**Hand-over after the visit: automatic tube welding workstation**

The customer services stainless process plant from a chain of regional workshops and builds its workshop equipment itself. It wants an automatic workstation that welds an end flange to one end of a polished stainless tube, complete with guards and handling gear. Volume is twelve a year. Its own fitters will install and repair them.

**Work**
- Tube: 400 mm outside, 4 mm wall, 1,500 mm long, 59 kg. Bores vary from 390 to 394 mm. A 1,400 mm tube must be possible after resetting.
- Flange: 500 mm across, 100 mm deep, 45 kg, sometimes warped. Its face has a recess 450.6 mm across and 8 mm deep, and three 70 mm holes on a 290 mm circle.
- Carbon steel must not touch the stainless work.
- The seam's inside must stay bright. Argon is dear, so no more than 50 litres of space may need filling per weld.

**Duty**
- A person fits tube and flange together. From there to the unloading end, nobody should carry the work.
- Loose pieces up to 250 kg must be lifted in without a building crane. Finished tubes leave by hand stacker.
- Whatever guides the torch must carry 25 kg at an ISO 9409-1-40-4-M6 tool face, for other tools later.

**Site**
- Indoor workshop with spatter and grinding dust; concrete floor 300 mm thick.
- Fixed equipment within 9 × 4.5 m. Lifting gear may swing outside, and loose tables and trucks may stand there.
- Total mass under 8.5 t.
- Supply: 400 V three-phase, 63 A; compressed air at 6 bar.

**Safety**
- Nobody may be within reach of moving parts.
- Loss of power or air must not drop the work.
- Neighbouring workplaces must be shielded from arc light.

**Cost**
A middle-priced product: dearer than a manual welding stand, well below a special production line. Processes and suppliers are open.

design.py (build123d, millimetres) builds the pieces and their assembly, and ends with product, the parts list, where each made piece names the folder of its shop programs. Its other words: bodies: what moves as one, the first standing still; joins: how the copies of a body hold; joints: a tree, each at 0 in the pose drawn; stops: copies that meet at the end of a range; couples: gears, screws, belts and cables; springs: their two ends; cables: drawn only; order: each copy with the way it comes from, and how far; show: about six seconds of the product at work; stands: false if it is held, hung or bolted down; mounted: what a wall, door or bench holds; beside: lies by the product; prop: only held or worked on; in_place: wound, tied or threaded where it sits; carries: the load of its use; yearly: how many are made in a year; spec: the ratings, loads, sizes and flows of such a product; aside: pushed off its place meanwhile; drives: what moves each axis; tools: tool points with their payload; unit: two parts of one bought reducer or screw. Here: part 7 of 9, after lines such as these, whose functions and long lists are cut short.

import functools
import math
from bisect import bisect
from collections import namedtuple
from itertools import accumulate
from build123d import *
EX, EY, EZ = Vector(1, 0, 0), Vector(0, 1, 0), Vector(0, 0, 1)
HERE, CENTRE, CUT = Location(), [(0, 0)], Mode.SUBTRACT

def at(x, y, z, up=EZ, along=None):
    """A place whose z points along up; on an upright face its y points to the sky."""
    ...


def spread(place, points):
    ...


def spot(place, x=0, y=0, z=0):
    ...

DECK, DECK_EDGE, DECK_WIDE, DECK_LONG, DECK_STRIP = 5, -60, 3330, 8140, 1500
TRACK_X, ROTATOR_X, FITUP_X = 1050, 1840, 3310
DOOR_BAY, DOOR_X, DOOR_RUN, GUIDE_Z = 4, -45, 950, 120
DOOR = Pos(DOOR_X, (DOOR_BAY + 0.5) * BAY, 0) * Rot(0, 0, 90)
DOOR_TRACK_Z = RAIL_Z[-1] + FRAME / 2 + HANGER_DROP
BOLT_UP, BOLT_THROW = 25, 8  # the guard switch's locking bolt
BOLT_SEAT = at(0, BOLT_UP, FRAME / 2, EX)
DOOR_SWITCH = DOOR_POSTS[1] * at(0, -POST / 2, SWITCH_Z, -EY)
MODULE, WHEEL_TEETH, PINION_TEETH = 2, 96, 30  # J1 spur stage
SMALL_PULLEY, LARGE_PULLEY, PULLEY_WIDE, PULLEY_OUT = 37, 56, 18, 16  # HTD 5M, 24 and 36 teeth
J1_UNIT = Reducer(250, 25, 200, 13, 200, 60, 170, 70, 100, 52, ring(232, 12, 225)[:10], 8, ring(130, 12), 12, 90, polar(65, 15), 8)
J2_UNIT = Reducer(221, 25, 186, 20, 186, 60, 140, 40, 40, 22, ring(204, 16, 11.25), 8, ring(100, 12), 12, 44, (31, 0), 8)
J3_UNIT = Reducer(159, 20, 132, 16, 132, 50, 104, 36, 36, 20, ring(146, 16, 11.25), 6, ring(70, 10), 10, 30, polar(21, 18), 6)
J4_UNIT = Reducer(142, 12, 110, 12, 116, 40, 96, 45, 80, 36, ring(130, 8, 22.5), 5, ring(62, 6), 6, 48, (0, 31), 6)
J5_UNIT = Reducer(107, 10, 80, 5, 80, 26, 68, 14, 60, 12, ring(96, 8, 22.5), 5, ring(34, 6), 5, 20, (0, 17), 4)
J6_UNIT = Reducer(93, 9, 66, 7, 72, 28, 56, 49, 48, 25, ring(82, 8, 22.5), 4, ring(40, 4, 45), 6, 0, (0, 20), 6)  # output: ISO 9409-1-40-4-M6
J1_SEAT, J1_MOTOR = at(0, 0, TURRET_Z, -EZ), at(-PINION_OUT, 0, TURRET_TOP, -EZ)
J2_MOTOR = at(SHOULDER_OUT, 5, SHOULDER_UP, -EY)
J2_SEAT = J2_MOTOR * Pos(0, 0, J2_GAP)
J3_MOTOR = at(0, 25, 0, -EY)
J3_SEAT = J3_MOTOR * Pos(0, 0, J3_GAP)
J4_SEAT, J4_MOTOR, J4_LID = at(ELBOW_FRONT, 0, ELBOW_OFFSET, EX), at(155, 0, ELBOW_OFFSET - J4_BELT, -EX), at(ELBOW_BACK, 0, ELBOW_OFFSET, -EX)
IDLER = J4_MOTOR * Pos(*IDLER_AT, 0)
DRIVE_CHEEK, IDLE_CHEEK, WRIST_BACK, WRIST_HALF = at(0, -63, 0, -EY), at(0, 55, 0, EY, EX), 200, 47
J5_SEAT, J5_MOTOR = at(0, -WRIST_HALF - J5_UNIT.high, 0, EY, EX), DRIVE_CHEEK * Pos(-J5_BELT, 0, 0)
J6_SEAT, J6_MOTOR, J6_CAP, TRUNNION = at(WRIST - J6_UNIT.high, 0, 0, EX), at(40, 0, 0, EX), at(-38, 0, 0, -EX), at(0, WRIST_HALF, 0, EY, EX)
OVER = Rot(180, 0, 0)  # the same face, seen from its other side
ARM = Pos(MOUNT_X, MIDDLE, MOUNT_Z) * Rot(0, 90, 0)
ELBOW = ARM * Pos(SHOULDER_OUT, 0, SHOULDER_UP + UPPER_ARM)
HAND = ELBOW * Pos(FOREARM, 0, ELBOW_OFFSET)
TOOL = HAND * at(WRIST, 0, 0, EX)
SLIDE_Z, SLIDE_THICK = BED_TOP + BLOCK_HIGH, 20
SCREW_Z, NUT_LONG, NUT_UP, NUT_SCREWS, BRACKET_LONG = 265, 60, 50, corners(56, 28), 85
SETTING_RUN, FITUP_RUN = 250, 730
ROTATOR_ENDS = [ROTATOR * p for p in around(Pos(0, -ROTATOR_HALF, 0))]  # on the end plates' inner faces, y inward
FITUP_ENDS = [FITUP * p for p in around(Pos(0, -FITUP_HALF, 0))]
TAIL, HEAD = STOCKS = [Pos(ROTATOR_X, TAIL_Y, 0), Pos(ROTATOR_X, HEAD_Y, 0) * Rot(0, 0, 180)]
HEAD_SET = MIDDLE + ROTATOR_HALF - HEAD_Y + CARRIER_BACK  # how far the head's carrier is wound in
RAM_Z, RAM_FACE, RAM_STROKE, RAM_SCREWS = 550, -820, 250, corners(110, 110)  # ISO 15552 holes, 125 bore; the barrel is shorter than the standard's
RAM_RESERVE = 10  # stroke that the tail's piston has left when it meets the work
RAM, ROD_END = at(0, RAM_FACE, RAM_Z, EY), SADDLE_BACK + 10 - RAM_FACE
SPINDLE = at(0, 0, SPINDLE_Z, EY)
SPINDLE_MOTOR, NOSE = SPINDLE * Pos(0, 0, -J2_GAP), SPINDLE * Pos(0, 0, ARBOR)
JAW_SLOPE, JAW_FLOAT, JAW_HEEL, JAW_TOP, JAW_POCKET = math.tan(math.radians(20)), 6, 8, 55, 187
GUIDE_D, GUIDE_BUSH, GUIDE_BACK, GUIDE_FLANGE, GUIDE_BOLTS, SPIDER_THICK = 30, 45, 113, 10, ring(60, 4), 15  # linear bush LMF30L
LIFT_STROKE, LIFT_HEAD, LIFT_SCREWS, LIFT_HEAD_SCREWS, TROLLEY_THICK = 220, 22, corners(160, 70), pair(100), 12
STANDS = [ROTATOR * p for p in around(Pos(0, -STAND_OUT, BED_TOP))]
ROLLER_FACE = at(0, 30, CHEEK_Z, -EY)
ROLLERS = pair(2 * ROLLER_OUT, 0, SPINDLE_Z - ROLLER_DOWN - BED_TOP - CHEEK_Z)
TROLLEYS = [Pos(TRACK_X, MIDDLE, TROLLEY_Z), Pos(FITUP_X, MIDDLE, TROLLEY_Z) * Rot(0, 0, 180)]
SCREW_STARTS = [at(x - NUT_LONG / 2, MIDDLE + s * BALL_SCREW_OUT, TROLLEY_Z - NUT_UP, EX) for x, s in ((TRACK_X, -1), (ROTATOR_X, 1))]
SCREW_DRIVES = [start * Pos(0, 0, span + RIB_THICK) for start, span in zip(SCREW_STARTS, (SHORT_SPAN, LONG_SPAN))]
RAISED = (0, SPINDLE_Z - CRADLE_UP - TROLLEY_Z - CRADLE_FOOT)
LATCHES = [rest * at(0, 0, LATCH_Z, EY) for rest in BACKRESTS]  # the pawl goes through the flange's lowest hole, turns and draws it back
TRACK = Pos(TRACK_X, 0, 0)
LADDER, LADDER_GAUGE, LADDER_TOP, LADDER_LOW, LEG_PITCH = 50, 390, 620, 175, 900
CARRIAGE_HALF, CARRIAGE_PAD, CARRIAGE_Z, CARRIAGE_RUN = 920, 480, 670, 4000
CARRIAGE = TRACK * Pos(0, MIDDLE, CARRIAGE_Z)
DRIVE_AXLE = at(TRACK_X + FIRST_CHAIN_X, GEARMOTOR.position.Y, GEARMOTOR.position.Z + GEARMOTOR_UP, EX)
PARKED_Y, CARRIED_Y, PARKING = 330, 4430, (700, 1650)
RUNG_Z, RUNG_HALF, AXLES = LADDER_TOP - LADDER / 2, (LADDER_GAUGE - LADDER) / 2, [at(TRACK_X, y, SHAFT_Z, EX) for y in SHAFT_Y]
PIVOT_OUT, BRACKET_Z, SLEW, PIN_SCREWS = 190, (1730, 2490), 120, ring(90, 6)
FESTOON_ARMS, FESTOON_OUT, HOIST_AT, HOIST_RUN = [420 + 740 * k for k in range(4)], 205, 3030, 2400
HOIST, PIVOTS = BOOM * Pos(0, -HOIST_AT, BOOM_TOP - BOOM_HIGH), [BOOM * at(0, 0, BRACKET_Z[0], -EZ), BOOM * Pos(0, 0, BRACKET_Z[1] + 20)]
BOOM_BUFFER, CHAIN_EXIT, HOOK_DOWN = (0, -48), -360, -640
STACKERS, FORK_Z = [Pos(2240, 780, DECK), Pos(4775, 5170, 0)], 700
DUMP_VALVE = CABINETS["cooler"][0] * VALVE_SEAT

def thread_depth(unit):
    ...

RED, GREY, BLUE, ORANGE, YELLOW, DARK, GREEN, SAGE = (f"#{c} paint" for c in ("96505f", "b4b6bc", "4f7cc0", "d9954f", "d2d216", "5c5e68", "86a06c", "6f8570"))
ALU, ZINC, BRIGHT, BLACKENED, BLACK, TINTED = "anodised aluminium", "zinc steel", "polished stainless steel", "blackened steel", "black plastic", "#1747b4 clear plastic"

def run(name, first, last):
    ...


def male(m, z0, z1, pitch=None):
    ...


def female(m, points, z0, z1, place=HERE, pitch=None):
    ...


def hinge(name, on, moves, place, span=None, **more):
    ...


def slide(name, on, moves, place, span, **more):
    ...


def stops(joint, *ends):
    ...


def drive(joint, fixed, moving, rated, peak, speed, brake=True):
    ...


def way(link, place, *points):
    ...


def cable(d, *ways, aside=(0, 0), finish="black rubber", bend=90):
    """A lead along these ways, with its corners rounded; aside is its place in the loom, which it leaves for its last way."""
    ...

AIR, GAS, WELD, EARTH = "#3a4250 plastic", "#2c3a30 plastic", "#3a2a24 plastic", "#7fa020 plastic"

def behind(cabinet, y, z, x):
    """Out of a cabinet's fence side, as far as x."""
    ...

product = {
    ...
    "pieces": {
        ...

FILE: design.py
        "Small motor encoder": {"bought": "AC servo motor 200 V 400 W, 1.27 N m, 6000 rpm, with 24 V brake and absolute encoder", "finish": "#c01818 plastic", "material": "PA6", "grams": 80},
        "J1 reducer case": {"bought": "hollow cycloidal reducer RV-120C, 36.75:1", "finish": "steel", "material": "steel", "grams": 8000},
        "J1 reducer output": {"bought": "hollow cycloidal reducer RV-120C, 36.75:1", "finish": "steel", "material": "steel", "grams": 9500, "threads": female(J1_UNIT.out_screw, J1_UNIT.out_holes, J1_UNIT.high, J1_UNIT.high - thread_depth(J1_UNIT))},
        "Large reducer case": {"bought": "cycloidal reducer RV-125N, 121:1", "finish": YELLOW, "material": "steel", "grams": 6000},
        "Large reducer output": {"bought": "cycloidal reducer RV-125N, 121:1", "finish": "steel", "material": "steel", "grams": 7500, "threads": female(J2_UNIT.out_screw, J2_UNIT.out_holes, J2_UNIT.high, J2_UNIT.high - thread_depth(J2_UNIT))},
        "J3 reducer case": {"bought": "cycloidal reducer RV-42N, 126:1", "finish": YELLOW, "material": "steel", "grams": 2800},
        "J3 reducer output": {"bought": "cycloidal reducer RV-42N, 126:1", "finish": "steel", "material": "steel", "grams": 3500, "threads": female(J3_UNIT.out_screw, J3_UNIT.out_holes, J3_UNIT.high, J3_UNIT.high - thread_depth(J3_UNIT))},
        "J4 reducer case": {"bought": "hollow strain wave reducer size 32, 50:1", "finish": "steel", "material": "steel", "grams": 1200},
        "J4 reducer output": {"bought": "hollow strain wave reducer size 32, 50:1", "finish": "steel", "material": "steel", "grams": 1100, "threads": female(J4_UNIT.out_screw, J4_UNIT.out_holes, J4_UNIT.high, J4_UNIT.high - thread_depth(J4_UNIT))},
        "J5 reducer case": {"bought": "strain wave reducer size 25, 50:1", "finish": "steel", "material": "steel", "grams": 650},
        "J5 reducer output": {"bought": "strain wave reducer size 25, 50:1", "finish": "steel", "material": "steel", "grams": 450, "threads": female(J5_UNIT.out_screw, J5_UNIT.out_holes, J5_UNIT.high, J5_UNIT.high - thread_depth(J5_UNIT))},
        "J6 reducer case": {"bought": "strain wave reducer size 20, 50:1", "finish": "steel", "material": "steel", "grams": 500},
        "J6 reducer output": {"bought": "strain wave reducer size 20, 50:1", "finish": "steel", "material": "steel", "grams": 300, "threads": female(J6_UNIT.out_screw, J6_UNIT.out_holes, J6_UNIT.high, J6_UNIT.high - thread_depth(J6_UNIT))},
        "Anchor M20x170": {"bought": "concrete anchor M20x170", "finish": ZINC, "material": "steel"},
        "Button screw M6x12": {"bought": "ISO7380 M6x12"},
        "Cap screw M8x30": {"bought": "ISO4762 M8x30"},
        "Cap screw M8x25": {"bought": "ISO4762 M8x25"},
        "Cap screw M8x35": {"bought": "ISO4762 M8x35"},
        "Cap screw M10x130": {"bought": "ISO4762 M10x130"},
        "Cap screw M10x25": {"bought": "ISO4762 M10x25"},
        "Anchor M12x80": {"bought": "concrete anchor M12x80", "finish": ZINC, "material": "steel"},
        "Cap screw M10x30": {"bought": "ISO4762 M10x30"},
        "Cap screw M5x16": {"bought": "ISO4762 M5x16"},
        "Cap screw M6x30": {"bought": "ISO4762 M6x30"},
        "Cap screw M8x45": {"bought": "ISO4762 M8x45"},
        "Cap screw M6x90": {"bought": "ISO4762 M6x90"},
        "Cap screw M12x40": {"bought": "ISO4762 M12x40"},
        "Hex bolt M12x30": {"bought": "ISO4017 M12x30"},
        "Hex bolt M16x45": {"bought": "ISO4017 M16x45"},
        "Cap screw M8x20": {"bought": "ISO4762 M8x20"},
        "Button screw M6x10": {"bought": "ISO7380 M6x10"},
        "Anchor M20x250": {"bought": "concrete anchor M20x250", "finish": ZINC, "material": "steel"},
        "Cap screw M8x16": {"bought": "ISO4762 M8x16"},
        "Cap screw M5x20": {"bought": "ISO4762 M5x20"},
        "Cap screw M8x40": {"bought": "ISO4762 M8x40"},
        "Cap screw M3x6": {"bought": "ISO4762 M3x6"},
        "Button screw M4x8": {"bought": "ISO7380 M4x8"},
        "Button screw M5x12": {"bought": "ISO7380 M5x12"},
        "Cap screw M6x20": {"bought": "ISO4762 M6x20"},
        "Cap screw M6x16": {"bought": "ISO4762 M6x16"},
        "Cap screw M12x35": {"bought": "ISO4762 M12x35"},
        "Jack screw": {"bought": "stainless cap screw ISO 4762 M12x35", "finish": "stainless steel", "material": "stainless steel", "grams": 50, "threads": male(12, 0, -35)},
        "Cap screw M5x12": {"bought": "ISO4762 M5x12"},
        "Button screw M5x16": {"bought": "ISO7380 M5x16"},
        "Button screw M4x10": {"bought": "ISO7380 M4x10"},
        "Cap screw M10x35": {"bought": "ISO4762 M10x35"},
        "Cap screw M6x25": {"bought": "ISO4762 M6x25"},
        "Cap screw M8x110": {"bought": "ISO4762 M8x110"},
        "Cap screw M4x45": {"bought": "ISO4762 M4x45"},
        "Cap screw M4x16": {"bought": "ISO4762 M4x16"},
        "Cap screw M4x40": {"bought": "ISO4762 M4x40"},
        "Cap screw M4x30": {"bought": "ISO4762 M4x30"},
        "Cap screw M16x45": {"bought": "ISO4762 M16x45"},
        "Button screw M6x50": {"bought": "ISO7380 M6x50"},
        "Button screw M8x20": {"bought": "ISO7380 M8x20"},
        "Anchor M12x120": {"bought": "concrete anchor M12x120", "finish": ZINC, "material": "steel"},
        "Button screw M8x50": {"bought": "ISO7380 M8x50"},
        "Sunk screw M8x40": {"bought": "ISO10642 M8x40", "finish": BLACKENED},
        "Sunk screw M8x50": {"bought": "ISO10642 M8x50", "finish": BLACKENED},
        "Button screw M6x40": {"bought": "ISO7380 M6x40"},
        "Button screw M8x16": {"bought": "ISO7380 M8x16"},
        "Nut M8": {"bought": "ISO4032 M8"},
        "Nut M12": {"bought": "ISO4032 M12", "finish": ZINC},
        "Washer M10": {"bought": "ISO7089 M10", "finish": ZINC},
        "Washer M12": {"bought": "ISO7089 M12", "finish": ZINC},
        "Cap screw M8x80": {"bought": "ISO4762 M8x80"},
        "Cap screw M8x50": {"bought": "ISO4762 M8x50"},
        "Button screw M4x20": {"bought": "ISO7380 M4x20", "finish": BLACKENED},
        "Cap screw M12x25": {"bought": "ISO4762 M12x25", "finish": BLACKENED},
        "Cap screw M12x30": {"bought": "ISO4762 M12x30", "finish": BLACKENED},
        "Cap screw M5x35": {"bought": "ISO4762 M5x35", "finish": BLACKENED},
        "Cap screw M10x20": {"bought": "ISO4762 M10x20", "finish": BLACKENED},
    },
    "bodies": {
        "frame": ["Floor plate A-1"],
        "door": ["Fence stile-19", "Fence stile-20", "Fence rail-10", "Door rail-1", "Handle rail-1", "Fence pane-10", "Fence pane-20", "Door hanger-1",
            "Door hanger-2", "Door handle-1", "Switch tag-1", *run("Sunk screw M8x50", 19, 24), "Button screw M6x40-1", "Button screw M6x40-2"],
        "near slide": ["Fitup slide-1", "Flange cradle-1", "Flange cradle-2", "Nut post-1", *run("Rail block", 1, 4), "Lead nut-1", "Flange liner-1", "Flange liner-2",
            *run("Cap screw M8x35", 1, 16), *run("Cap screw M10x130", 1, 4), "Backrest-1", "Backrest gusset-1", "Backrest gusset-2", "Latch body-1", "Backrest liner-1"],
        "far slide": ["Fitup slide-2", "Flange cradle-3", "Flange cradle-4", "Nut post-2", *run("Rail block", 5, 8), "Lead nut-2", "Flange liner-3", "Flange liner-4",
            *run("Cap screw M8x35", 17, 32), *run("Cap screw M10x130", 5, 8), "Backrest-2", "Backrest gusset-3", "Backrest gusset-4", "Latch body-2", "Backrest liner-2"],
        "head carrier": ["Carrier plate-1", "Ram plate-1", "Ram gusset-1", "Ram gusset-2", "Nut post-3", *run("Rail block", 25, 28), "Lead nut-3", "Ram barrel-1",
            *run("Cap screw M8x35", 65, 80), *run("Cap screw M10x130", 9, 12), *run("Cap screw M12x40", 25, 28), "Carrier grip-1", "Carrier grip-2"],
        "tail carrier": ["Carrier plate-2", "Ram plate-2", "Ram gusset-3", "Ram gusset-4", "Nut post-4", *run("Rail block", 29, 32), "Lead nut-4", "Ram barrel-2",
            *run("Cap screw M8x35", 81, 96), *run("Cap screw M10x130", 13, 16), *run("Cap screw M12x40", 29, 32), "Carrier grip-3", "Carrier grip-4"],
        "near support": ["Roller base-1", "Roller cheek-1", "Shoulder screw-1", "Shoulder screw-2", "Lift ram-1", "Cap screw M10x25-17", "Cap screw M10x25-18"],
        "far support": ["Roller base-2", "Roller cheek-2", "Shoulder screw-3", "Shoulder screw-4", "Lift ram-2", "Cap screw M10x25-19", "Cap screw M10x25-20"],
        "inner trolley": ["Trolley plate-1", *run("Rail block", 9, 12), "Ball nut-1", "Transfer body-1", *run("Cap screw M8x25", 85, 88), *run("Cap screw M8x25", 93, 108),
            *run("Cap screw M10x30", 1, 4)],
        "outer trolley": ["Trolley plate-2", *run("Rail block", 13, 16), "Ball nut-2", "Transfer body-2", *run("Cap screw M8x25", 89, 92), *run("Cap screw M8x25", 109, 124),
            *run("Cap screw M10x30", 5, 8)],
        "inner lift": ["Cradle plate-1", "Trolley cradle-1", "Trolley cradle-2", "Transfer ram-1", "Tube liner-1", "Tube liner-2", *run("Cap screw M10x20", 1, 4),
            "Cradle rib-1", "Cradle rib-2"],
        "outer lift": ["Cradle plate-2", "Trolley cradle-3", "Trolley cradle-4", "Transfer ram-2", "Tube liner-3", "Tube liner-4", "Work tube-1",
            *run("Cap screw M10x20", 5, 8), "Cradle rib-3", "Cradle rib-4"],
        "parked tube": ["Parking cradle-1", "Parking cradle-2", "Parking tie-1", "Parking tie-2", "Tube liner-9", "Tube liner-10", "Work tube-4", "End flange-3",
            "Stop plate-5", "Stop plate-6", "Buffer-5", "Buffer-6"],
        "carriage": ["Carriage plate-1", "Carriage cradle-1", "Carriage cradle-2", *run("Skate", 1, 4), "Chain anchor-1", "Tube liner-7", "Tube liner-8", "Work tube-3",
            "End flange-2", *run("Cap screw M8x30", 173, 182)],
        "idler axle": ["Chain shaft-1", "Sprocket-2"],
        "drive axle": ["Chain shaft-2", "Sprocket-3", "Sprocket-4"],
        "headstock": ["Saddle-1", "Housing front-1", "Housing side-1", "Housing side-2", *run("Housing gusset", 1, 4), "Housing lid-1", "Housing back-1", "Rod lug-1",
            "Spindle adapter-1", *run("Rail block", 17, 20), "Ram rod-1", "Earth brush-1", *run("Eye bolt", 1, 4), "Large motor seal-1", "Housing grommet-1",
            "Housing grommet-2", "Large motor stator-1", "Large motor brake-1", "Large motor encoder-1", "Large reducer case-1", *run("Button screw M6x12", 5, 10),
            *run("Cap screw M8x30", 169, 172), *run("Cap screw M8x25", 129, 134), *run("Cap screw M8x35", 33, 48), *run("Cap screw M8x45", 1, 16),
            "Hex bolt M16x45-15", "Chain end-2", "Cap screw M6x30-3", "Cap screw M6x30-4", "Large plug-4"],
        "tailstock": ["Saddle-2", "Housing front-2", "Housing side-3", "Housing side-4", *run("Housing gusset", 5, 8), "Housing lid-2", "Housing back-2", "Rod lug-2",
            "Bearing housing-1", *run("Rail block", 21, 24), "Ram rod-2", "Bearing cup-1", "Bearing cup-2", "Earth brush-2", *run("Eye bolt", 5, 8),
            "Housing grommet-3", "Housing grommet-4", *run("Button screw M6x12", 11, 16), "Cap screw M8x25-135", "Cap screw M8x25-136",
            *run("Cap screw M8x35", 49, 64), *run("Cap screw M8x45", 17, 32), "Hex bolt M16x45-16", "Chain end-1", "Cap screw M6x30-1", "Cap screw M6x30-2"],
        "idle spindle": ["Tail spindle-1", "Preload cap-1", "Faceplate-2", "Arbor flange-2", "Arbor disc-2", "Arbor nose-1", "Arbor neck-2", "Arbor barrel-2", "Bearing cone-1",
            "Bearing cone-2", "Purge union-1", "Gas plug-2", *run("Cap screw M6x30", 5, 8), *run("Cap screw M12x40", 13, 24), *run("Hex bolt M12x30", 7, 12),
            *run("Jack screw", 1, 12), "Dowel 8x20-2", "Dowel 8x20-5", "Dowel 8x20-6", "Purge baffle-1", *run("Nut M12", 1, 12)],
        "spindle": ["Faceplate-1", "Arbor flange-1", "Arbor disc-1", "Head nose-1", "Arbor neck-1", "Arbor barrel-1", "Gas plug-1", "Large reducer output-1",
            *run("Cap screw M12x40", 1, 12), *run("Hex bolt M12x30", 1, 6), "Dowel 8x20-1", "Dowel 8x20-3", "Dowel 8x20-4", "Jaw bush-1",
            *run("Cap screw M6x20", 1, 4), "Jaw spring-1"],
        "near roller 1": ["Roller-1"],
        "near roller 2": ["Roller-2"],
        "far roller 1": ["Roller-3"],
        "far roller 2": ["Roller-4"],
        "jib": ["Mast end-1", "Mast end-2", "Boom web-1", "Boom knee-1", "Knee rib-1", "Knee rib-2", *run("Boom stop", 1, 4), "Boom mast-1", "Boom flange-1",
            "Boom flange-2", *run("Festoon arm", 1, 4), "Festoon rail-1", "Pivot bush-1", "Pivot bush-2", *run("Buffer", 7, 10), "Knee strap-1"],
        "turret": ["Turret-1", "Cable guard-1", "Cable sleeve-1", "Guard washer-1", "Guard washer-2", "Large motor seal-2", "Large motor seal-3", "Grease plug-1",
            "Grease plug-2", "Large motor stator-2", "Large motor stator-3", "Large motor brake-2", "Large motor brake-3", "Large motor encoder-2",
            "Large motor encoder-3", "J1 reducer case-1", "Large reducer case-2", *run("Cap screw M8x25", 137, 144), *run("Cap screw M8x40", 1, 26),
            "Cap screw M6x16-1", "Cap screw M6x16-2", "Stop pin-2", "Large plug-1", "Large plug-2", "Cable clip-5"],
        "upper arm": ["Upper arm-1", "Shoulder cap-1", "Elbow cap-1", "Dress plate-1", "Dress plate-2", "Port liner-1", "Port liner-2", "Blanking plug-1", "Blanking plug-2",
            "Large reducer output-2", "J3 reducer output-1", *run("Button screw M4x8", 5, 12), *run("Button screw M5x12", 7, 10), *run("Cap screw M12x35", 1, 12),
            *run("Cap screw M10x35", 1, 10), "Dowel 8x20-8", "Dowel 6x16-1", *run("Washer M12", 1, 12), *run("Washer M10", 1, 10)],
        "elbow": ["Elbow housing-1", "Motor hood-1", "Belt lid-1", "Hose bush-1", "J4 belt-1", "Medium motor seal-1", "Grease plug-3", "Loom tube-1",
            "Medium motor stator-1", "Medium motor brake-1", "Medium motor encoder-1", "Small motor stator-3", "Small motor brake-3", "Small motor encoder-3",
            "J3 reducer case-1", "J4 reducer case-1", *run("Cap screw M6x30", 9, 24), *run("Cap screw M5x20", 5, 12), "Button screw M5x12-5",
            "Button screw M5x12-6", *run("Cap screw M6x20", 6, 9), *run("Cap screw M5x12", 1, 4), *run("Button screw M4x10", 1, 6),
            *run("Button screw M4x20", 1, 3), "Large plug-3", "Small plug-1", "Idler hub-1", "Cap screw M5x35-1", "Bearing carrier-1", "Pulley bearing outer-1",
            "Cable clip-6", "Hose holder-3"],
        "forearm": ["Forearm-1", "Wrist frame-1", "Forearm cover-1", "Belt cover-1", "Cable cover-1", "Motor plate-1", "Idle cheek-1", "J5 belt-1",
            "Wrist bearing outer-1", "Loom liner-1", "Loom liner-2", "Cheek liner-1", "Small motor stator-4", "Small motor brake-4", "Small motor encoder-4",
            "J4 reducer output-1", "J5 reducer case-1", *run("Cap screw M5x20", 13, 20), *run("Cap screw M6x20", 10, 13), *run("Cap screw M6x16", 3, 6),
            *run("Cap screw M5x12", 5, 8), *run("Cap screw M6x25", 1, 6), *run("Cap screw M8x110", 1, 4), *run("Cap screw M4x45", 1, 4),
            *run("Cap screw M4x16", 1, 4), *run("Cap screw M4x30", 1, 6), *run("Dowel 6x16", 2, 6), "Small plug-2"],
        "wrist": ["Wrist cap-1", "Wrist adapter-1", "Trunnion-1", "Wrist housing-1", "Wrist bearing inner-1", "Trunnion liner-1", "Small motor stator-5",
            "Small motor brake-5", "Small motor encoder-5", "J5 reducer output-1", "J6 reducer case-1", *run("Cap screw M5x16", 9, 14),
            *run("Cap screw M5x12", 9, 12), *run("Button screw M4x10", 7, 14), *run("Cap screw M4x40", 1, 8), "Dowel 4x12-1", "Small plug-3"],
        "J1 wheel": ["Centre gear-1", "Centre shaft-1", *run("Cap screw M5x20", 1, 4)],
        "J1 rotor": ["Pinion-1", "Pinion washer-1", "Large motor rotor-2", "Cap screw M6x20-5"],
        "torch": ["Torch holder-1", "Clutch-1", "Torch-1", "Seam sensor-1", "J6 reducer output-1", "Cap screw M5x16-15", "Cap screw M5x16-16", "Cap screw M5x20-21",
            "Cap screw M5x20-22", *run("Cap screw M6x20", 14, 19), "Dowel 6x16-7", "Dowel 4x12-2", "Dowel 4x12-3"],
        "head screw": ["Setting screw-1", "Lock nut-5"],
        "tail screw": ["Setting screw-2", "Lock nut-6"],
        "near screw": ["Fitup screw-1", "Lock nut-1"],
        "far screw": ["Fitup screw-2", "Lock nut-2"],
        "inner screw": ["Short ball screw-1", "Coupling-1", "Small motor rotor-1", "Lock nut-3"],
        "outer screw": ["Long ball screw-1", "Coupling-2", "Small motor rotor-2", "Lock nut-4"],
        "track motor": ["Sprocket-1", "Gearmotor shaft-1"],
        "hoist": ["Hoist trolley-1", "Trolley cheek-1", "Hoist-1"],
        "hook": ["Hoist hook-1"],
        "near forks": ["Stacker carriage-1", "Stacker fork-1", "Stacker fork-2", "Fork liner-1", "Fork liner-2"],
        "far forks": ["Stacker carriage-2", "Stacker fork-3", "Stacker fork-4", "Fork liner-3", "Fork liner-4"],
        "spindle rotor": ["Large input gear-1", "Large motor rotor-1", "Cap screw M6x90-1"],
        "J2 rotor": ["Large input gear-2", "Large motor rotor-3", "Cap screw M6x90-2"],
        "J3 rotor": ["Medium input gear-1", "Medium motor rotor-1", "Cap screw M6x90-3"],
        "J4 input": ["J4 wave generator-1", "Hollow pulley-1", "Pulley bearing inner-1"],
        "J5 input": ["J5 wave generator-1", "Large pulley-1", "Button screw M5x16-3"],
        "J6 rotor": ["J6 wave generator-1", "Small motor rotor-5", "Button screw M5x16-4"],
        "J4 rotor": ["Small pulley-1", "Small motor rotor-3", "Button screw M5x16-1"],
        "J5 rotor": ["Small pulley-2", "Small motor rotor-4", "Button screw M5x16-2"],
        "near latch": ["Latch pawl-1", "Latch handle-1"],
        "far latch": ["Latch pawl-2", "Latch handle-2"],
        "jaws": [*run("Centring jaw", 1, 4), *run("Cap screw M10x30", 9, 16), "Jaw spider-1", "Jaw shaft-1", "Jaw washer-1", "Cap screw M12x30-1", "Cap screw M12x25-1"],
        "work": ["Work tube-2", "End flange-1", "Purge dam-1"],
        "J4 idler": ["Idler roller-1"],
        "door bolt": ["Door bolt-1"],
    },
    "joins": [  # welds are MAG fillets, TIG on stainless steel; screws on the arm, spindles and carriages get thread locker, but the jack screws paste against seizing, and the gear cases' flanges face sealant
        *[[c, "Rotator beam-1", "weld"] for c in [*run("Bed rib", 1, 8), "Rotator pad-1", "Bed end-1", "Bed end-2", *run("Bed foot", 1, 4), "Foot gusset-1", "Foot gusset-3", "Foot gusset-5",
            "Foot gusset-7", "Foot gusset-9", "Foot gusset-11", "Foot gusset-13", "Foot gusset-15"]],
        *[[c, "Rotator beam-2", "weld"] for c in [*run("Bed rib", 1, 8), "Rotator pad-2", "Bed end-1", "Bed end-2", *run("Bed foot", 1, 4), "Foot gusset-2", "Foot gusset-4", "Foot gusset-6",
            "Foot gusset-8", "Foot gusset-10", "Foot gusset-12", "Foot gusset-14", "Foot gusset-16", "Chain tray-1", "Chain tray-2"]],
        *[[c, "Rotator pad-1", "weld"] for c in ["Bed end-1", "Bed end-2"]],
        *[[c, "Rotator pad-2", "weld"] for c in ["Bed end-1", "Bed end-2"]],
        *[[c, "Bed foot-1", "weld"] for c in run("Foot gusset", 1, 4)],
        *[[c, "Bed foot-2", "weld"] for c in run("Foot gusset", 5, 8)],
        *[[c, "Bed foot-3", "weld"] for c in run("Foot gusset", 9, 12)],
        *[[c, "Bed foot-4", "weld"] for c in run("Foot gusset", 13, 16)],
        *[[c, "Fitup beam-1", "weld"] for c in [*run("Bed rib", 9, 12), "Fitup pad-1", "Bed end-3", "Bed end-4", *run("Bed foot", 5, 7), "Foot gusset-17", "Foot gusset-19", "Foot gusset-21",
            "Foot gusset-23", "Foot gusset-25", "Foot gusset-27", "Tube rest-1", "Tube rest-2"]],
        *[[c, "Fitup beam-2", "weld"] for c in [*run("Bed rib", 9, 12), "Fitup pad-2", "Bed end-3", "Bed end-4", *run("Bed foot", 5, 7), "Foot gusset-18", "Foot gusset-20", "Foot gusset-22",
            "Foot gusset-24", "Foot gusset-26", "Foot gusset-28", "Tube rest-1", "Tube rest-2"]],
        *[[c, "Fitup pad-1", "weld"] for c in ["Bed end-3", "Bed end-4"]],
        *[[c, "Fitup pad-2", "weld"] for c in ["Bed end-3", "Bed end-4"]],
        *[[c, "Bed foot-5", "weld"] for c in run("Foot gusset", 17, 20)],
        *[[c, "Bed foot-6", "weld"] for c in run("Foot gusset", 21, 24)],
        *[[c, "Bed foot-7", "weld"] for c in run("Foot gusset", 25, 28)],
        *[[c, "Fitup slide-1", "weld"] for c in ["Flange cradle-1", "Flange cradle-2", "Backrest-1", "Backrest gusset-1", "Backrest gusset-2"]],
        ["Flange liner-1", "Flange cradle-1", "glue"],
        ["Flange liner-2", "Flange cradle-2", "glue"],
        *[[c, "Fitup slide-2", "weld"] for c in ["Flange cradle-3", "Flange cradle-4", "Backrest-2", "Backrest gusset-3", "Backrest gusset-4"]],
        ["Flange liner-3", "Flange cradle-3", "glue"],
        ["Flange liner-4", "Flange cradle-4", "glue"],
        ["Backrest liner-1", "Backrest-1", "glue"],
        ["Backrest liner-2", "Backrest-2", "glue"],
        ["Table liner-1", "Table top-1", "glue"],
        ["Table liner-2", "Table top-2", "glue"],
        *[[f"Fork liner-{k}", f"Stacker fork-{k}", "glue"] for k in range(1, 5)],
        ["Roller cheek-1", "Roller base-1", "weld"],
        ["Roller cheek-2", "Roller base-2", "weld"],
        *[[c, "Cross beam-1", "weld"] for c in ["Cross tie-1", "Cross tie-2", "Cross leg-2", "Cross leg-4", "Cross leg-6", "Cross leg-8", "Track bridge-1", "Track stub-1", "Screw bracket-1",
            "Screw bracket-2"]],
        *[[c, "Cross beam-2", "weld"] for c in ["Cross tie-1", "Cross tie-2", "Cross leg-1", "Cross leg-3", "Cross leg-5", "Cross leg-7", "Track bridge-1", "Track stub-2", "Screw bracket-3",
            "Screw bracket-4"]],
        ["Cross foot-1", "Cross leg-1", "weld"],
        ["Cross foot-2", "Cross leg-2", "weld"],
        ["Cross foot-3", "Cross leg-3", "weld"],
        ["Cross foot-4", "Cross leg-4", "weld"],
        ["Cross foot-5", "Cross leg-5", "weld"],
        ["Cross foot-6", "Cross leg-6", "weld"],
        ["Cross foot-7", "Cross leg-7", "weld"],
        ["Cross foot-8", "Cross leg-8", "weld"],
        ["Coupling-1", "Short ball screw-1", "clamp"],
        *[[c, "Cradle plate-1", "weld"] for c in ["Trolley cradle-1", "Trolley cradle-2", "Cradle rib-1", "Cradle rib-2"]],
        ["Tube liner-1", "Trolley cradle-1", "glue"],
        ["Tube liner-2", "Trolley cradle-2", "glue"],
        ["Coupling-2", "Long ball screw-1", "clamp"],
        *[[c, "Cradle plate-2", "weld"] for c in ["Trolley cradle-3", "Trolley cradle-4", "Cradle rib-3", "Cradle rib-4"]],
        ["Tube liner-3", "Trolley cradle-3", "glue"],
        ["Tube liner-4", "Trolley cradle-4", "glue"],
        ["Work tube-1", "Tube liner-3", "rests"],
        ["Work tube-1", "Tube liner-4", "rests"],
        *[[c, "Saddle-1", "weld"] for c in ["Housing front-1", "Housing side-1", "Housing side-2", *run("Housing gusset", 1, 4), "Rod lug-1"]],
        *[[c, "Housing front-1", "weld"] for c in ["Housing side-1", "Housing side-2"]],
        *[[c, "Housing side-1", "weld"] for c in ["Housing gusset-2", "Housing gusset-4"]],
        *[[c, "Housing side-2", "weld"] for c in ["Housing gusset-1", "Housing gusset-3"]],
        ["Arbor neck-1", "Arbor flange-1", "weld"],
        ["Arbor disc-1", "Arbor neck-1", "weld"],
        ["Arbor barrel-1", "Arbor disc-1", "weld"],
        ["Head nose-1", "Arbor barrel-1", "weld"],
        *[[c, "Carrier plate-1", "weld"] for c in ["Ram plate-1", "Ram gusset-1", "Ram gusset-2"]],
        *[[c, "Ram plate-1", "weld"] for c in ["Ram gusset-1", "Ram gusset-2"]],
        *[[c, "Housing back-1", "snap"] for c in ["Housing grommet-1", "Housing grommet-2"]],
        ["End flange-1", "Work tube-2", "weld"],
        *[[c, "Saddle-2", "weld"] for c in ["Housing front-2", "Housing side-3", "Housing side-4", *run("Housing gusset", 5, 8), "Rod lug-2"]],
        *[[c, "Housing front-2", "weld"] for c in ["Housing side-3", "Housing side-4"]],
        *[[c, "Housing side-3", "weld"] for c in ["Housing gusset-6", "Housing gusset-8"]],
        *[[c, "Housing side-4", "weld"] for c in ["Housing gusset-5", "Housing gusset-7"]],
        *[[c, "Bearing housing-1", "press"] for c in ["Bearing cup-1", "Bearing cup-2"]],
        *[[c, "Tail spindle-1", "press"] for c in ["Bearing cone-1", "Bearing cone-2"]],
        ["Arbor neck-2", "Arbor flange-2", "weld"],
        ["Arbor disc-2", "Arbor neck-2", "weld"],
        ["Arbor barrel-2", "Arbor disc-2", "weld"],
        *[[c, "Arbor barrel-2", "weld"] for c in ["Arbor nose-1", "Purge baffle-1"]],
        *[[c, "Carrier plate-2", "weld"] for c in ["Ram plate-2", "Ram gusset-3", "Ram gusset-4"]],
        *[[c, "Ram plate-2", "weld"] for c in ["Ram gusset-3", "Ram gusset-4"]],
        *[[c, "Housing back-2", "snap"] for c in ["Housing grommet-3", "Housing grommet-4"]],
        *[[c, "Long stringer-1", "weld"] for c in [*run("Ladder rung", 1, 4), *run("Guide rung", 1, 4), "Ladder leg-1", "Ladder leg-3", "Ladder leg-5", "Ladder leg-7", "Ladder leg-9", "Ladder leg-11",
            "Shaft hanger-2", "Shaft hanger-4", "Stop plate-1", "Switch bracket-1"]],
        *[[c, "Long stringer-2", "weld"] for c in [*run("Ladder rung", 1, 4), *run("Guide rung", 1, 4), "Ladder leg-2", "Ladder leg-4", "Ladder leg-6", "Ladder leg-8", "Ladder leg-10", "Ladder leg-12",
            "Shaft hanger-1", "Shaft hanger-3", "Stop plate-2"]],
        *[[c, "Ladder leg-1", "weld"] for c in ["Ladder rung-5", "Ladder brace-1", "Ladder foot-1"]],
        *[[c, "Ladder leg-2", "weld"] for c in ["Ladder rung-5", "Ladder brace-2", "Ladder foot-2"]],
        *[[c, "Ladder leg-3", "weld"] for c in ["Ladder rung-6", "Ladder brace-1", "Ladder brace-3", "Ladder foot-3"]],
        *[[c, "Ladder leg-4", "weld"] for c in ["Ladder rung-6", "Ladder brace-2", "Ladder brace-4", "Ladder foot-4"]],
        *[[c, "Ladder leg-5", "weld"] for c in ["Ladder rung-7", "Ladder brace-3", "Ladder brace-5", "Ladder foot-5"]],
        *[[c, "Ladder leg-6", "weld"] for c in ["Ladder rung-7", "Ladder brace-4", "Ladder brace-6", "Ladder foot-6"]],
        *[[c, "Ladder leg-7", "weld"] for c in ["Ladder rung-8", "Ladder brace-5", "Ladder brace-7", "Ladder foot-7"]],
        *[[c, "Ladder leg-8", "weld"] for c in ["Ladder rung-8", "Ladder brace-6", "Ladder brace-8", "Ladder foot-8"]],
        *[[c, "Ladder leg-9", "weld"] for c in ["Ladder rung-9", "Ladder brace-7", "Ladder brace-9", "Ladder foot-9"]],
        *[[c, "Ladder leg-10", "weld"] for c in ["Ladder rung-9", "Ladder brace-8", "Ladder brace-10", "Ladder foot-10"]],
        *[[c, "Ladder leg-11", "weld"] for c in ["Ladder rung-10", "Ladder brace-9", "Ladder foot-11"]],
        *[[c, "Ladder leg-12", "weld"] for c in ["Ladder rung-10", "Ladder brace-10", "Ladder foot-12"]],
        ["Motor shelf-1", "Ladder rung-8", "weld"],
        *[[c, "Short stringer-1", "weld"] for c in ["Ladder rung-11", "Ladder rung-12", "Ladder leg-13", "Ladder leg-15", "Stop plate-4", "Switch bracket-2"]],
        *[[c, "Short stringer-2", "weld"] for c in ["Ladder rung-11", "Ladder rung-12", "Ladder leg-14", "Ladder leg-16", "Stop plate-3"]],
        *[[c, "Ladder leg-13", "weld"] for c in ["Ladder rung-13", "Ladder foot-13"]],
        *[[c, "Ladder leg-14", "weld"] for c in ["Ladder rung-13", "Ladder foot-14"]],
        *[[c, "Ladder leg-15", "weld"] for c in ["Ladder rung-14", "Ladder foot-15"]],
        *[[c, "Ladder leg-16", "weld"] for c in ["Ladder rung-14", "Ladder foot-16"]],
        ["Sprocket-1", "Gearmotor shaft-1", "clamp"],
        ["Sprocket-2", "Chain shaft-1", "clamp"],
        *[[c, "Chain shaft-2", "clamp"] for c in ["Sprocket-3", "Sprocket-4"]],
        *[[c, "Carriage plate-1", "weld"] for c in ["Carriage cradle-1", "Carriage cradle-2"]],
        ["Tube liner-7", "Carriage cradle-1", "glue"],
        ["Tube liner-8", "Carriage cradle-2", "glue"],
        *[[c, "Parking tie-1", "weld"] for c in ["Parking cradle-1", "Parking cradle-2", "Stop plate-5"]],
        *[[c, "Parking tie-2", "weld"] for c in ["Parking cradle-1", "Parking cradle-2", "Stop plate-6"]],
        ["Tube liner-9", "Parking cradle-1", "glue"],
        ["Tube liner-10", "Parking cradle-2", "glue"],
        ["Work tube-3", "End flange-2", "weld"],
        ["Work tube-3", "Tube liner-7", "rests"],
        ["Work tube-3", "Tube liner-8", "rests"],
        ["Work tube-4", "End flange-3", "weld"],
        ["Work tube-4", "Tube liner-9", "rests"],
        ["Work tube-4", "Tube liner-10", "rests"],
        *[[c, "Column foot-1", "weld"] for c in ["Column tube-1", *run("Column gusset", 1, 4)]],
        *[[c, "Column tube-1", "weld"] for c in [*run("Column gusset", 1, 4), "Column cap-1", "Cantilever-1", "Knee gusset-1", "Knee gusset-2", "Feeder cheek-1", "Feeder cheek-2"]],
        *[[c, "Cantilever-1", "weld"] for c in ["Knee gusset-1", "Knee gusset-2", "Mounting flange-1", "Long rib-1", "Long rib-2", *run("Short rib", 1, 3)]],
        *[[c, "Mounting flange-1", "weld"] for c in ["Long rib-1", "Long rib-2", *run("Short rib", 1, 3)]],
        ["Feeder plate-1", "Feeder cheek-1", "weld"],
        ["Feeder plate-1", "Feeder cheek-2", "weld"],
        ["Cable sleeve-1", "Turret-1", "press"],
        *[[c, "Arm base-1", "press"] for c in ["Shaft seal-1", "Dowel 8x20-7"]],
        *[[c, "Battery holder-1", "clamp"] for c in ["Cell-1", "Cell-2"]],
        *[[c, "Upper arm-1", "glue"] for c in ["Port liner-1", "Port liner-2"]],
        ["Hollow pulley-1", "J4 wave generator-1", "clamp"],
        ["Loom liner-1", "J4 reducer output-1", "glue"],
        ["Blanking plug-1", "Shoulder cap-1", "snap"],
        ["Blanking plug-2", "Elbow cap-1", "snap"],
        ["Loom liner-2", "Forearm-1", "glue"],
        ["Wrist bearing inner-1", "Trunnion-1", "press"],
        *[[c, "Idle cheek-1", "press"] for c in ["Wrist bearing outer-1", "Dowel 6x16-5", "Dowel 6x16-6"]],
        ["Trunnion liner-1", "Trunnion-1", "glue"],
        ["Cheek liner-1", "Idle cheek-1", "glue"],
        *[[c, "Mounting flange-1", "press"] for c in ["Spring pin-1", "Spring pin-2"]],
        *[[c, "Floor plate E-1", "rests"] for c in ["Welding source-1", "Control cabinet-1"]],
        ["Cooler cabinet-1", "Floor plate F-1", "rests"],
        *[[c, "Rack floor-1", "weld"] for c in run("Rack leg", 1, 4)],
        ["Rack top-1", "Rack leg-1", "weld"],
        ["Rack top-1", "Rack leg-2", "weld"],
        ["Rack top-1", "Rack leg-3", "weld"],
        ["Rack top-1", "Rack leg-4", "weld"],
        *[[c, "Rack floor-1", "rests"] for c in ["Gas bottle-1", "Gas bottle-2"]],
        ["Screen cap-1", "Screen post-1", "press"],
        ["Screen cap-2", "Screen post-2", "press"],
        *[[c, "Crane foot-1", "weld"] for c in ["Crane post-1", *run("Crane gusset", 1, 4)]],
        *[[c, "Crane post-1", "weld"] for c in [*run("Crane gusset", 1, 4), "Stop bracket-1", "Pivot bracket-1", "Crane cap-1"]],
        *[[c, "Boom mast-1", "weld"] for c in ["Mast end-1", "Mast end-2", "Boom web-1", "Boom flange-1", "Boom flange-2", "Boom knee-1"]],
        ["Boom knee-1", "Mast end-1", "weld"],
        *[[c, "Boom web-1", "weld"] for c in ["Boom flange-1", "Boom flange-2", *run("Boom stop", 1, 4)]],
        *[[c, "Boom flange-1", "weld"] for c in [*run("Boom stop", 1, 4), *run("Festoon arm", 1, 4)]],
        *[[c, "Boom flange-2", "weld"] for c in ["Boom knee-1", "Knee rib-1", "Knee rib-2", *run("Boom stop", 1, 4)]],
        *[[c, "Boom knee-1", "weld"] for c in ["Knee rib-1", "Knee rib-2", "Knee strap-1"]],
        ["Festoon rail-1", "Festoon arm-1", "weld"],
        ["Festoon rail-1", "Festoon arm-2", "weld"],
        ["Festoon rail-1", "Festoon arm-3", "weld"],
        ["Festoon rail-1", "Festoon arm-4", "weld"],
        ["Pivot bush-1", "Mast end-1", "press"],
        ["Pivot bush-2", "Mast end-2", "press"],
        *[[c, "Console foot-1", "weld"] for c in ["Console post-1", "Console weight-1"]],
        ["Console plate-1", "Console post-1", "weld"],
        ["Console grommet-1", "Console foot-1", "snap"],
        ["Stop button-1", "Panel case-1", "clamp"],
        *[[c, "Floor plate B-1", "rests"] for c in run("Castor", 1, 4)],
        *[[c, "Table leg-1", "weld"] for c in ["Table leg-10", "Table leg-11", "Table block-1"]],
        *[[c, "Table leg-2", "weld"] for c in ["Table leg-9", "Table leg-10", "Table block-2"]],
        *[[c, "Table leg-3", "weld"] for c in ["Table leg-11", "Table leg-12", "Table block-3"]],
        *[[c, "Table leg-4", "weld"] for c in ["Table leg-9", "Table leg-12", "Table block-4"]],
        *[[c, "Table leg-9", "weld"] for c in ["Table block-2", "Table block-4", "Table top-1"]],
        *[[c, "Table leg-10", "weld"] for c in ["Table block-1", "Table block-2"]],
        *[[c, "Table leg-11", "weld"] for c in ["Table block-1", "Table block-3", "Table top-1"]],
        *[[c, "Table leg-12", "weld"] for c in ["Table block-3", "Table block-4"]],
        ["Ring flange-1", "Table liner-1", "rests"],
        *[[c, "Table leg-5", "weld"] for c in ["Table leg-14", "Table leg-15", "Table block-5"]],
        *[[c, "Table leg-6", "weld"] for c in ["Table leg-13", "Table leg-14", "Table block-6"]],
        *[[c, "Table leg-7", "weld"] for c in ["Table leg-15", "Table leg-16", "Table block-7"]],
        *[[c, "Table leg-8", "weld"] for c in ["Table leg-13", "Table leg-16", "Table block-8"]],
        *[[c, "Table leg-13", "weld"] for c in ["Table block-6", "Table block-8", "Table top-2"]],
        *[[c, "Table leg-14", "weld"] for c in ["Table block-5", "Table block-6"]],
        *[[c, "Table leg-15", "weld"] for c in ["Table block-5", "Table block-7", "Table top-2"]],
        *[[c, "Table leg-16", "weld"] for c in ["Table block-7", "Table block-8"]],
        ["End disc-1", "Table liner-2", "rests"],
        *[[c, "Floor plate A-1", "rests"] for c in ["Stacker wheel-1", "Stacker wheel-2", "Stacker castor-1", "Stacker castor-2"]],
        ["Switch tag-1", "Fence stile-19", "clamp"],
        ["Post cap-1", "Fence post-1", "press"],
        ["Post cap-2", "Fence post-2", "press"],
        ["Post cap-3", "Fence post-3", "press"],
        ["Post cap-4", "Fence post-4", "press"],
        ["Post cap-5", "Fence post-5", "press"],
        ["Post cap-6", "Fence post-7", "press"],
        ["Post cap-7", "Fence post-9", "press"],
        ["Post cap-8", "Fence post-10", "press"],
        ["Post cap-9", "Fence post-11", "press"],
        ["Tube liner-5", "Tube rest-1", "glue"],
        ["Tube liner-6", "Tube rest-2", "glue"],
        *[[c, "Backrest-1", "weld"] for c in ["Backrest gusset-1", "Backrest gusset-2"]],
        *[[c, "Backrest-2", "weld"] for c in ["Backrest gusset-3", "Backrest gusset-4"]],
        *[[c, "Trolley cradle-1", "weld"] for c in ["Cradle rib-1", "Cradle rib-2"]],
        *[[c, "Trolley cradle-2", "weld"] for c in ["Cradle rib-1", "Cradle rib-2"]],
        *[[c, "Trolley cradle-3", "weld"] for c in ["Cradle rib-3", "Cradle rib-4"]],
        *[[c, "Trolley cradle-4", "weld"] for c in ["Cradle rib-3", "Cradle rib-4"]],
        *[[c, "Faceplate-1", "press"] for c in ["Dowel 8x20-1", "Dowel 8x20-3", "Dowel 8x20-4"]],
        *[[c, "Faceplate-2", "press"] for c in ["Dowel 8x20-2", "Dowel 8x20-5", "Dowel 8x20-6"]],
        ["Purge dam-1", "Work tube-2", "press"],
        ["Switch bracket-3", "Ladder rung-4", "weld"],
        *[[c, "Upper arm-1", "press"] for c in ["Dowel 8x20-8", "Dowel 6x16-1"]],
        ["Dowel 6x16-2", "Forearm-1", "press"],
        *[[c, "Wrist frame-1", "press"] for c in ["Dowel 6x16-3", "Dowel 6x16-4"]],
        ["Dowel 4x12-1", "Wrist housing-1", "press"],
        ["Dowel 6x16-7", "Clutch-1", "press"],
        *[[c, "Torch holder-1", "press"] for c in ["Dowel 4x12-2", "Dowel 4x12-3"]],
        ["Pulley bearing outer-1", "Bearing carrier-1", "press"],
        ["Pulley bearing inner-1", "J4 wave generator-1", "press"],
        *[[c, "Stop bracket-1", "weld"] for c in ["Slew stop-1", "Slew stop-2"]],
        ["Stop station-1", "Screen post-1", "clamp"],
        ["Stop station-2", "Screen post-2", "clamp"],
        ["Stop station-3", "Fence post-1", "clamp"],
        ["Stop station-4", "Fence post-8", "clamp"],
        ["Stop station-5", "Fence post-11", "clamp"],
        *[[c, "Fence post-2", "clamp"] for c in ["Panel clamp-1", "Panel clamp-2"]],
        *[[c, "Fence stile-2", "clamp"] for c in ["Panel clamp-1", "Panel clamp-2"]],
        *[[c, "Fence post-4", "clamp"] for c in ["Panel clamp-3", "Panel clamp-4"]],
        *[[c, "Fence stile-8", "clamp"] for c in ["Panel clamp-3", "Panel clamp-4"]],
        *[[c, "Fence post-5", "clamp"] for c in ["Panel clamp-5", "Panel clamp-6"]],
        *[[c, "Fence stile-10", "clamp"] for c in ["Panel clamp-5", "Panel clamp-6"]],
        *[[c, "Fence post-6", "clamp"] for c in ["Panel clamp-7", "Panel clamp-8"]],
        *[[c, "Fence stile-12", "clamp"] for c in ["Panel clamp-7", "Panel clamp-8"]],
        *[[c, "Fence post-9", "clamp"] for c in ["Panel clamp-9", "Panel clamp-10"]],
        *[[c, "Fence stile-16", "clamp"] for c in ["Panel clamp-9", "Panel clamp-10"]],
        *[[c, "Fence post-10", "clamp"] for c in ["Panel clamp-11", "Panel clamp-12"]],
        *[[c, "Fence stile-18", "clamp"] for c in ["Panel clamp-11", "Panel clamp-12"]],
    ],
    "joints": [
        hinge("J1", "frame", "turret", ARM * J1_SEAT * OVER, [-170, 170]),  # the arm's own ranges; the controller's zones must keep it off work, beds and guards
        hinge("J2", "turret", "upper arm", ARM * J2_SEAT * OVER, [-100, 160]),
        hinge("J3", "upper arm", "elbow", ELBOW * J3_SEAT, [-190, 268]),
        hinge("J4", "elbow", "forearm", ELBOW * J4_SEAT, [-200, 200]),
        hinge("J5", "forearm", "wrist", HAND * J5_SEAT * OVER, [-140, 140]),  # with the torch clutch fitted, the controller must keep within 130

        hinge("J6", "wrist", "torch", HAND * J6_SEAT, [-360, 360]),  # with the hose pack fitted, the controller must keep J4 and J6 together within 270
        hinge("J1 wheel", "turret", "J1 wheel", ARM * J1_SEAT),
        hinge("J1 rotor", "turret", "J1 rotor", ARM * J1_MOTOR),
        hinge("J2 rotor", "turret", "J2 rotor", ARM * J2_MOTOR),
        hinge("J3 rotor", "elbow", "J3 rotor", ELBOW * J3_MOTOR),
        hinge("J4 input", "elbow", "J4 input", ELBOW * J4_SEAT * OVER),
        hinge("J4 rotor", "elbow", "J4 rotor", ELBOW * J4_MOTOR),
        hinge("J4 idler", "elbow", "J4 idler", ELBOW * IDLER * Pos(0, 0, PULLEY_OUT)),
        hinge("J5 input", "forearm", "J5 input", HAND * DRIVE_CHEEK),
        hinge("J5 rotor", "forearm", "J5 rotor", HAND * J5_MOTOR),
        hinge("J6 rotor", "wrist", "J6 rotor", HAND * J6_MOTOR),
        hinge("head screw", "frame", "head screw", ROTATOR_ENDS[1] * at(0, 0, SCREW_Z, EY)),
        hinge("tail screw", "frame", "tail screw", ROTATOR_ENDS[0] * at(0, 0, SCREW_Z, EY)),
        slide("head setting", "frame", "head carrier", HEAD * RAM, [-HEAD_SET, SETTING_RUN - HEAD_SET], after={"head clamp": -RAM_STROKE}, holds_by=["Lead nut-3", "Setting screw-1"]),
        slide("tail setting", "frame", "tail carrier", TAIL * RAM, [-RAM_RESERVE, SETTING_RUN - RAM_RESERVE], after={"tail clamp": RAM_RESERVE - RAM_STROKE}, holds_by=["Lead nut-4", "Setting screw-2"]),
        slide("head clamp", "head carrier", "headstock", HEAD * RAM, [-RAM_STROKE, 0]),  # the tube stays on its roller stands
        slide("tail clamp", "tail carrier", "tailstock", TAIL * RAM, [RAM_RESERVE - RAM_STROKE, 0]),  # the work ends its stroke
        hinge("spindle", "headstock", "spindle", HEAD * SPINDLE, [-360, 360]),
        hinge("spindle rotor", "headstock", "spindle rotor", HEAD * SPINDLE_MOTOR),
        hinge("idle spindle", "tailstock", "idle spindle", TAIL * SPINDLE * OVER, holds_by="load"),  # the clamped tube carries it round
        hinge("work", "frame", "work", HEAD * NOSE, holds_by="load"),  # on the rollers and between the noses, which carry it round
        slide("jaws", "spindle", "jaws", HEAD * NOSE, [-JAW_FLOAT, JAW_FLOAT], after={"head clamp": -RAM_STROKE}),
        *[hinge(f"{side} roller {k}", f"{side} support", f"{side} roller {k}", p) for side, stand in zip(("near", "far"), STANDS) for k, p in enumerate(spread(stand * ROLLER_FACE, ROLLERS), 1)],
        *[slide(f"{side} support", "frame", f"{side} support", stand, [-LIFT_STROKE, 0]) for side, stand in zip(("near", "far"), STANDS)],
        *[hinge(f"{side} screw", "frame", f"{side} screw", end * at(0, 0, SCREW_Z, EY)) for side, end in zip(("near", "far"), FITUP_ENDS)],
        slide("near slide", "frame", "near slide", FITUP_ENDS[0] * at(0, FITUP_RUN, SLIDE_Z, EY), [-FITUP_RUN, 0], holds_by=["Lead nut-1", "Fitup screw-1"]),
        slide("far slide", "frame", "far slide", FITUP_ENDS[1] * at(0, FITUP_RUN, SLIDE_Z, EY), [-FITUP_RUN, 0], holds_by=["Lead nut-2", "Fitup screw-2"]),
        *[hinge(f"{side} latch", f"{side} slide", f"{side} latch", p, holds_by=[f"Latch body-{k}", f"Latch pawl-{k}"]) for k, (side, p) in enumerate(zip(("near", "far"), LATCHES), 1)],
        *[hinge(f"{side} screw", "frame", f"{side} screw", p) for side, p in zip(("inner", "outer"), SCREW_DRIVES)],
        slide("inner transfer", "frame", "inner trolley", SCREW_STARTS[0], [0, ROTATOR_X - TRACK_X]),
        slide("outer transfer", "frame", "outer trolley", SCREW_DRIVES[1], [ROTATOR_X - FITUP_X, 0]),  # it starts only once its lift has the tube off the rests
        *[slide(f"{side} lift", f"{side} trolley", f"{side} lift", p, [-up, LIFT_STROKE - up]) for side, p, up in zip(("inner", "outer"), TROLLEYS, RAISED)],
        slide("track", "frame", "carriage", CARRIAGE * at(0, 0, 0, EY), [-CARRIAGE_RUN, 0], after={"inner transfer": ROTATOR_X - TRACK_X}, lifts_off=True),  # it rests on the track, but is pinned to its chain
        slide("parking", "frame", "parked tube", TRACK * Pos(0, PARKING[0], LADDER_TOP), [0, 750], loose=True),  # while its switch sees the stand, the carriage stops short of it; the stacker takes tube and stand off for the full run
        hinge("track motor", "frame", "track motor", DRIVE_AXLE),
        hinge("idler axle", "frame", "idler axle", AXLES[0]),
        hinge("drive axle", "frame", "drive axle", AXLES[1]),
        slide("door bolt", "frame", "door bolt", DOOR_SWITCH * BOLT_SEAT, [0, BOLT_THROW], holds_by=["Door switch-1", "Door bolt-1"]),
        slide("door", "frame", "door", DOOR * at(0, 0, DOOR_TRACK_Z, -EX), [0, DOOR_RUN], after={"door bolt": BOLT_THROW}),
        hinge("slew", "frame", "jib", PIVOTS[1], [0, SLEW]),  # the screen ends the swing on one side, the post on the other
        slide("hoist travel", "jib", "hoist", HOIST * at(0, 0, 0, EY), [0, HOIST_RUN]),  # travel and hook have the hoist's own motors, which the controller doesn't work
        {**hinge("hook", "hoist", "hook", HOIST * at(0, 0, CHAIN_EXIT, -EZ), [-250, 1200], holds_by=["Hoist-1", "Hoist hook-1"]), "type": "cord"},
        *[slide(f"{side} forks", "frame", f"{side} forks", p * Pos(0, 0, FORK_Z), [160 - FORK_Z, 1550 - FORK_Z], holds_by=[f"Stacker carriage-{k}", f"Stacker frame-{k}"]) for k, (side, p) in enumerate(zip(("near", "far"), STACKERS), 1)],
    ],
    "stops": [
        *stops("head setting", (-HEAD_SET, "Lead nut-3", "Bed end-2"), (SETTING_RUN - HEAD_SET, "Lead nut-3", "Bed rib-5")),
        *stops("tail setting", (-RAM_RESERVE, "Lead nut-4", "Bed end-1"), (SETTING_RUN - RAM_RESERVE, "Lead nut-4", "Bed rib-1")),
        *stops("head clamp", (-RAM_STROKE, "Ram rod-1", "Ram barrel-1"), (0, "Ram rod-1", "Ram barrel-1")),
        *stops("tail clamp", (RAM_RESERVE - RAM_STROKE, "Ram rod-2", "Ram barrel-2"), (0, "Arbor nose-1", "End flange-1")),
        *stops("near slide", (-FITUP_RUN, "Lead nut-1", "Bed end-3"), (0, "Lead nut-1", "Bed rib-9")),
        *stops("far slide", (-FITUP_RUN, "Lead nut-2", "Bed end-4"), (0, "Lead nut-2", "Bed rib-11")),
        *stops("inner transfer", (0, "Ball nut-1", "Screw bracket-1"), (ROTATOR_X - TRACK_X, "Ball nut-1", "Screw bracket-2")),
        *stops("outer transfer", (ROTATOR_X - FITUP_X, "Ball nut-2", "Screw bracket-3"), (0, "Ball nut-2", "Screw bracket-4")),
        *stops("jaws", (-JAW_FLOAT, "Centring jaw-1", "Head nose-1"), (JAW_FLOAT, "Jaw washer-1", "Jaw bush-1")),
        *stops("door bolt", *[(value, "Door bolt-1", "Door switch-1") for value in (0, BOLT_THROW)]),
        *[s for k, side in enumerate(("near", "far"), 1) for s in stops(f"{side} support", *[(value, f"Lift ram-{k}", f"Lift body-{k}") for value in (-LIFT_STROKE, 0)])],
        *[s for k, (side, up) in enumerate(zip(("inner", "outer"), RAISED), 1)
          for s in stops(f"{side} lift", *[(value, f"Transfer ram-{k}", f"Transfer body-{k}") for value in (-up, LIFT_STROKE - up)])],
        *stops("track", (-CARRIAGE_RUN, "Skate-1", "Buffer-2"), (0, "Skate-2", "Buffer-3")),
        *stops("door", (0, "Door hanger-2", "Stop spacer-1"), (DOOR_RUN, "Door hanger-1", "Stop spacer-2")),
        *stops("slew", (0, "Boom knee-1", "Slew buffer-1"), (SLEW, "Boom knee-1", "Slew buffer-2")),
        *stops("hoist travel", (0, "Hoist trolley-1", "Buffer-10"), (HOIST_RUN, "Hoist trolley-1", "Buffer-7")),
        *[s for k, side in enumerate(("near", "far"), 1) for s in stops(f"{side} forks", *[(z - FORK_Z, f"Stacker carriage-{k}", f"Stacker frame-{k}") for z in (160, 1550)])],
    ],
    "springs": [{"copy": "Jaw spring-1", "from": ["spindle", spot(HEAD * NOSE, z=GUIDE_FLANGE)], "to": ["jaws", spot(HEAD * NOSE, z=JAW_TOP)]}],
    "couples": [
        {"follows": "J1 wheel", "drive": "J1", "ratio": -36.75, "between": ["Centre shaft-1", "J1 reducer case-1"], "unit": True},
        {"follows": "J1 rotor", "drive": "J1 wheel", "ratio": -WHEEL_TEETH / PINION_TEETH, "between": ["Pinion-1", "Centre gear-1"]},
        {"follows": "J2 rotor", "drive": "J2", "ratio": -121, "between": ["Large input gear-2", "Large reducer output-2"], "unit": True},
        {"follows": "J3 rotor", "drive": "J3", "ratio": -126, "between": ["Medium input gear-1", "J3 reducer output-1"], "unit": True},
        {"follows": "J4 input", "drive": "J4", "ratio": 50, "between": ["J4 wave generator-1", "J4 reducer output-1"], "unit": True},
        {"follows": "J4 rotor", "drive": "J4 input", "between": ["Small pulley-1", "Hollow pulley-1"], "belt": "J4 belt-1"},
        {"follows": "J5 input", "drive": "J5", "ratio": -50, "between": ["J5 wave generator-1", "J5 reducer output-1"], "unit": True},
        {"follows": "J5 rotor", "drive": "J5 input", "between": ["Small pulley-2", "Large pulley-1"], "belt": "J5 belt-1"},
        {"follows": "J6 rotor", "drive": "J6", "ratio": -50, "between": ["J6 wave generator-1", "J6 reducer output-1"], "unit": True},
        {"follows": "spindle rotor", "drive": "spindle", "ratio": 121, "between": ["Large input gear-1", "Large reducer output-1"], "unit": True},
        {"follows": "head screw", "drive": "head setting", "ratio": -360 / 6, "between": ["Setting screw-1", "Lead nut-3"], "unit": True},
        {"follows": "tail screw", "drive": "tail setting", "ratio": -360 / 6, "between": ["Setting screw-2", "Lead nut-4"], "unit": True},
        {"follows": "near screw", "drive": "near slide", "ratio": -360 / 6, "between": ["Fitup screw-1", "Lead nut-1"], "unit": True},
        {"follows": "far screw", "drive": "far slide", "ratio": -360 / 6, "between": ["Fitup screw-2", "Lead nut-2"], "unit": True},
        {"follows": "inner screw", "drive": "inner transfer", "ratio": -360 / 5, "between": ["Short ball screw-1", "Ball nut-1"], "unit": True},
        {"follows": "outer screw", "drive": "outer transfer", "ratio": -360 / 5, "between": ["Long ball screw-1", "Ball nut-2"], "unit": True},
        {"follows": "drive axle", "drive": "track", "between": ["Sprocket-3", "Chain anchor-1"], "belt": "Carriage chain-1"},  # both ends of the chain are pinned to the anchor; drawn endless
        {"follows": "idler axle", "drive": "drive axle", "between": ["Sprocket-2", "Sprocket-3"], "belt": "Carriage chain-1"},
        {"follows": "track motor", "drive": "drive axle", "between": ["Sprocket-1", "Sprocket-4"], "belt": "Drive chain-1"},
    ],
    # Rated: motors of 12, 4.8 and 1.27 N m through their gearing at 80 % (ball screws 90 %), or the reducer's rating if that is less; the reducers limit the peaks.
    # Air is at 6 bar, but at 5 for the tail: the head stays on its stop and fixes the seam's place, and the tail's 5.5 kN lets friction carry 160 N m through the work.
    "drives": [
        drive("J1", "Large motor stator-2", "Large motor rotor-2", 1120, 2900, 210),
        drive("J2", "Large motor stator-3", "Large motor rotor-3", 1160, 3000, 210),
        drive("J3", "Medium motor stator-1", "Medium motor rotor-1", 412, 1020, 265),
        drive("J4", "Small motor stator-3", "Small motor rotor-3", 66, 200, 420),
        drive("J5", "Small motor stator-4", "Small motor rotor-4", 51, 127, 420),
        drive("J6", "Small motor stator-5", "Small motor rotor-5", 33, 73, 720),
        drive("spindle", "Large motor stator-1", "Large motor rotor-1", 1160, 3000, 60),
        drive("head clamp", "Ram barrel-1", "Ram rod-1", 6600, 7300, 100),
        drive("tail clamp", "Ram barrel-2", "Ram rod-2", 5500, 6100, 100),
        *[drive(f"{side} support", f"Lift body-{k}", f"Lift ram-{k}", 1680, 1870, 50) for k, side in enumerate(("near", "far"), 1)],
        *[drive(f"{side} lift", f"Transfer body-{k}", f"Transfer ram-{k}", 2700, 3000, 50) for k, side in enumerate(("inner", "outer"), 1)],
        drive("inner transfer", "Small motor stator-1", "Small motor rotor-1", 1400, 4200, 100),
        drive("outer transfer", "Small motor stator-2", "Small motor rotor-2", 1400, 4200, 100),
        drive("track", "Gearmotor-1", "Gearmotor shaft-1", 2000, 3600, 160),
    ],
    "tools": [{"on": "J6 reducer output-1", "at": spot(TOOL), "payload_kg": 25}],
    # Rails: 400 V 3~ 63 A mains, in the transformer cabinet, to controller (25 A), welding source (32 A) and hoist (3 A); 200 V 3~ servo rail, 80 A peak, and 24 V 10 A, both
    # in the controller; 42 V 6 A for the feeder and the welding current of 500 A, from the source; 3.6 V 1 mA from the battery board for the arm's encoders; air at 6 bar.
    # Each servo has one hybrid lead (power, 24 V brake, encoder) to its own amplifier and brake output: J1, J2 and spindle 40 A peak, J3 25 A, J4 to J6 and the transfers 9 A.
    # The track's motor, brake and encoder hang on a 750 W inverter. The home, track, stand and cylinder switches and the seam sensor go to PLC inputs, and no move starts before they
    # confirm the last; the torch clutch goes to the controller's tool-break input. Six stop buttons go to the stop relay, which works the hoist's two contactors in the transformer cabinet. It, the door switch and four scanners go to the safety relay. Its two contactors cut the servo
    # rail, the inverter and the source, and its two valve outputs drop the dump valve: all six cylinders are vented, and their rod locks close. The PLC works the air and purge valves
    # in the transformer cabinet, behind the dump valve. The torch's pull drive takes its 42 V through the hose pack. Power leads have an earth core.
    # Some bends in the wrist are drawn down to two diameters, and the floor runs without their ducts
    "cables": [
        cable(26, behind("cooler", 140, 14, 300), way("frame", HERE, (300, DECK_EDGE + DECK_LONG, DECK + 14))),  # from the shop's mains
        cable(12, way("frame", DUMP_VALVE, (-44, 0, 41), (-130, 0, 41)), way("frame", HERE, (330, 8022, DECK + 8), (240, DECK_EDGE + DECK_LONG, DECK + 8)), finish=AIR),  # from the shop's air
        cable(12, way("frame", DUMP_VALVE, (44, 0, 41), (130, 0, 60), (170, 0, 60), (170, 0, 0)), finish=AIR),  # dump valve to the air valves
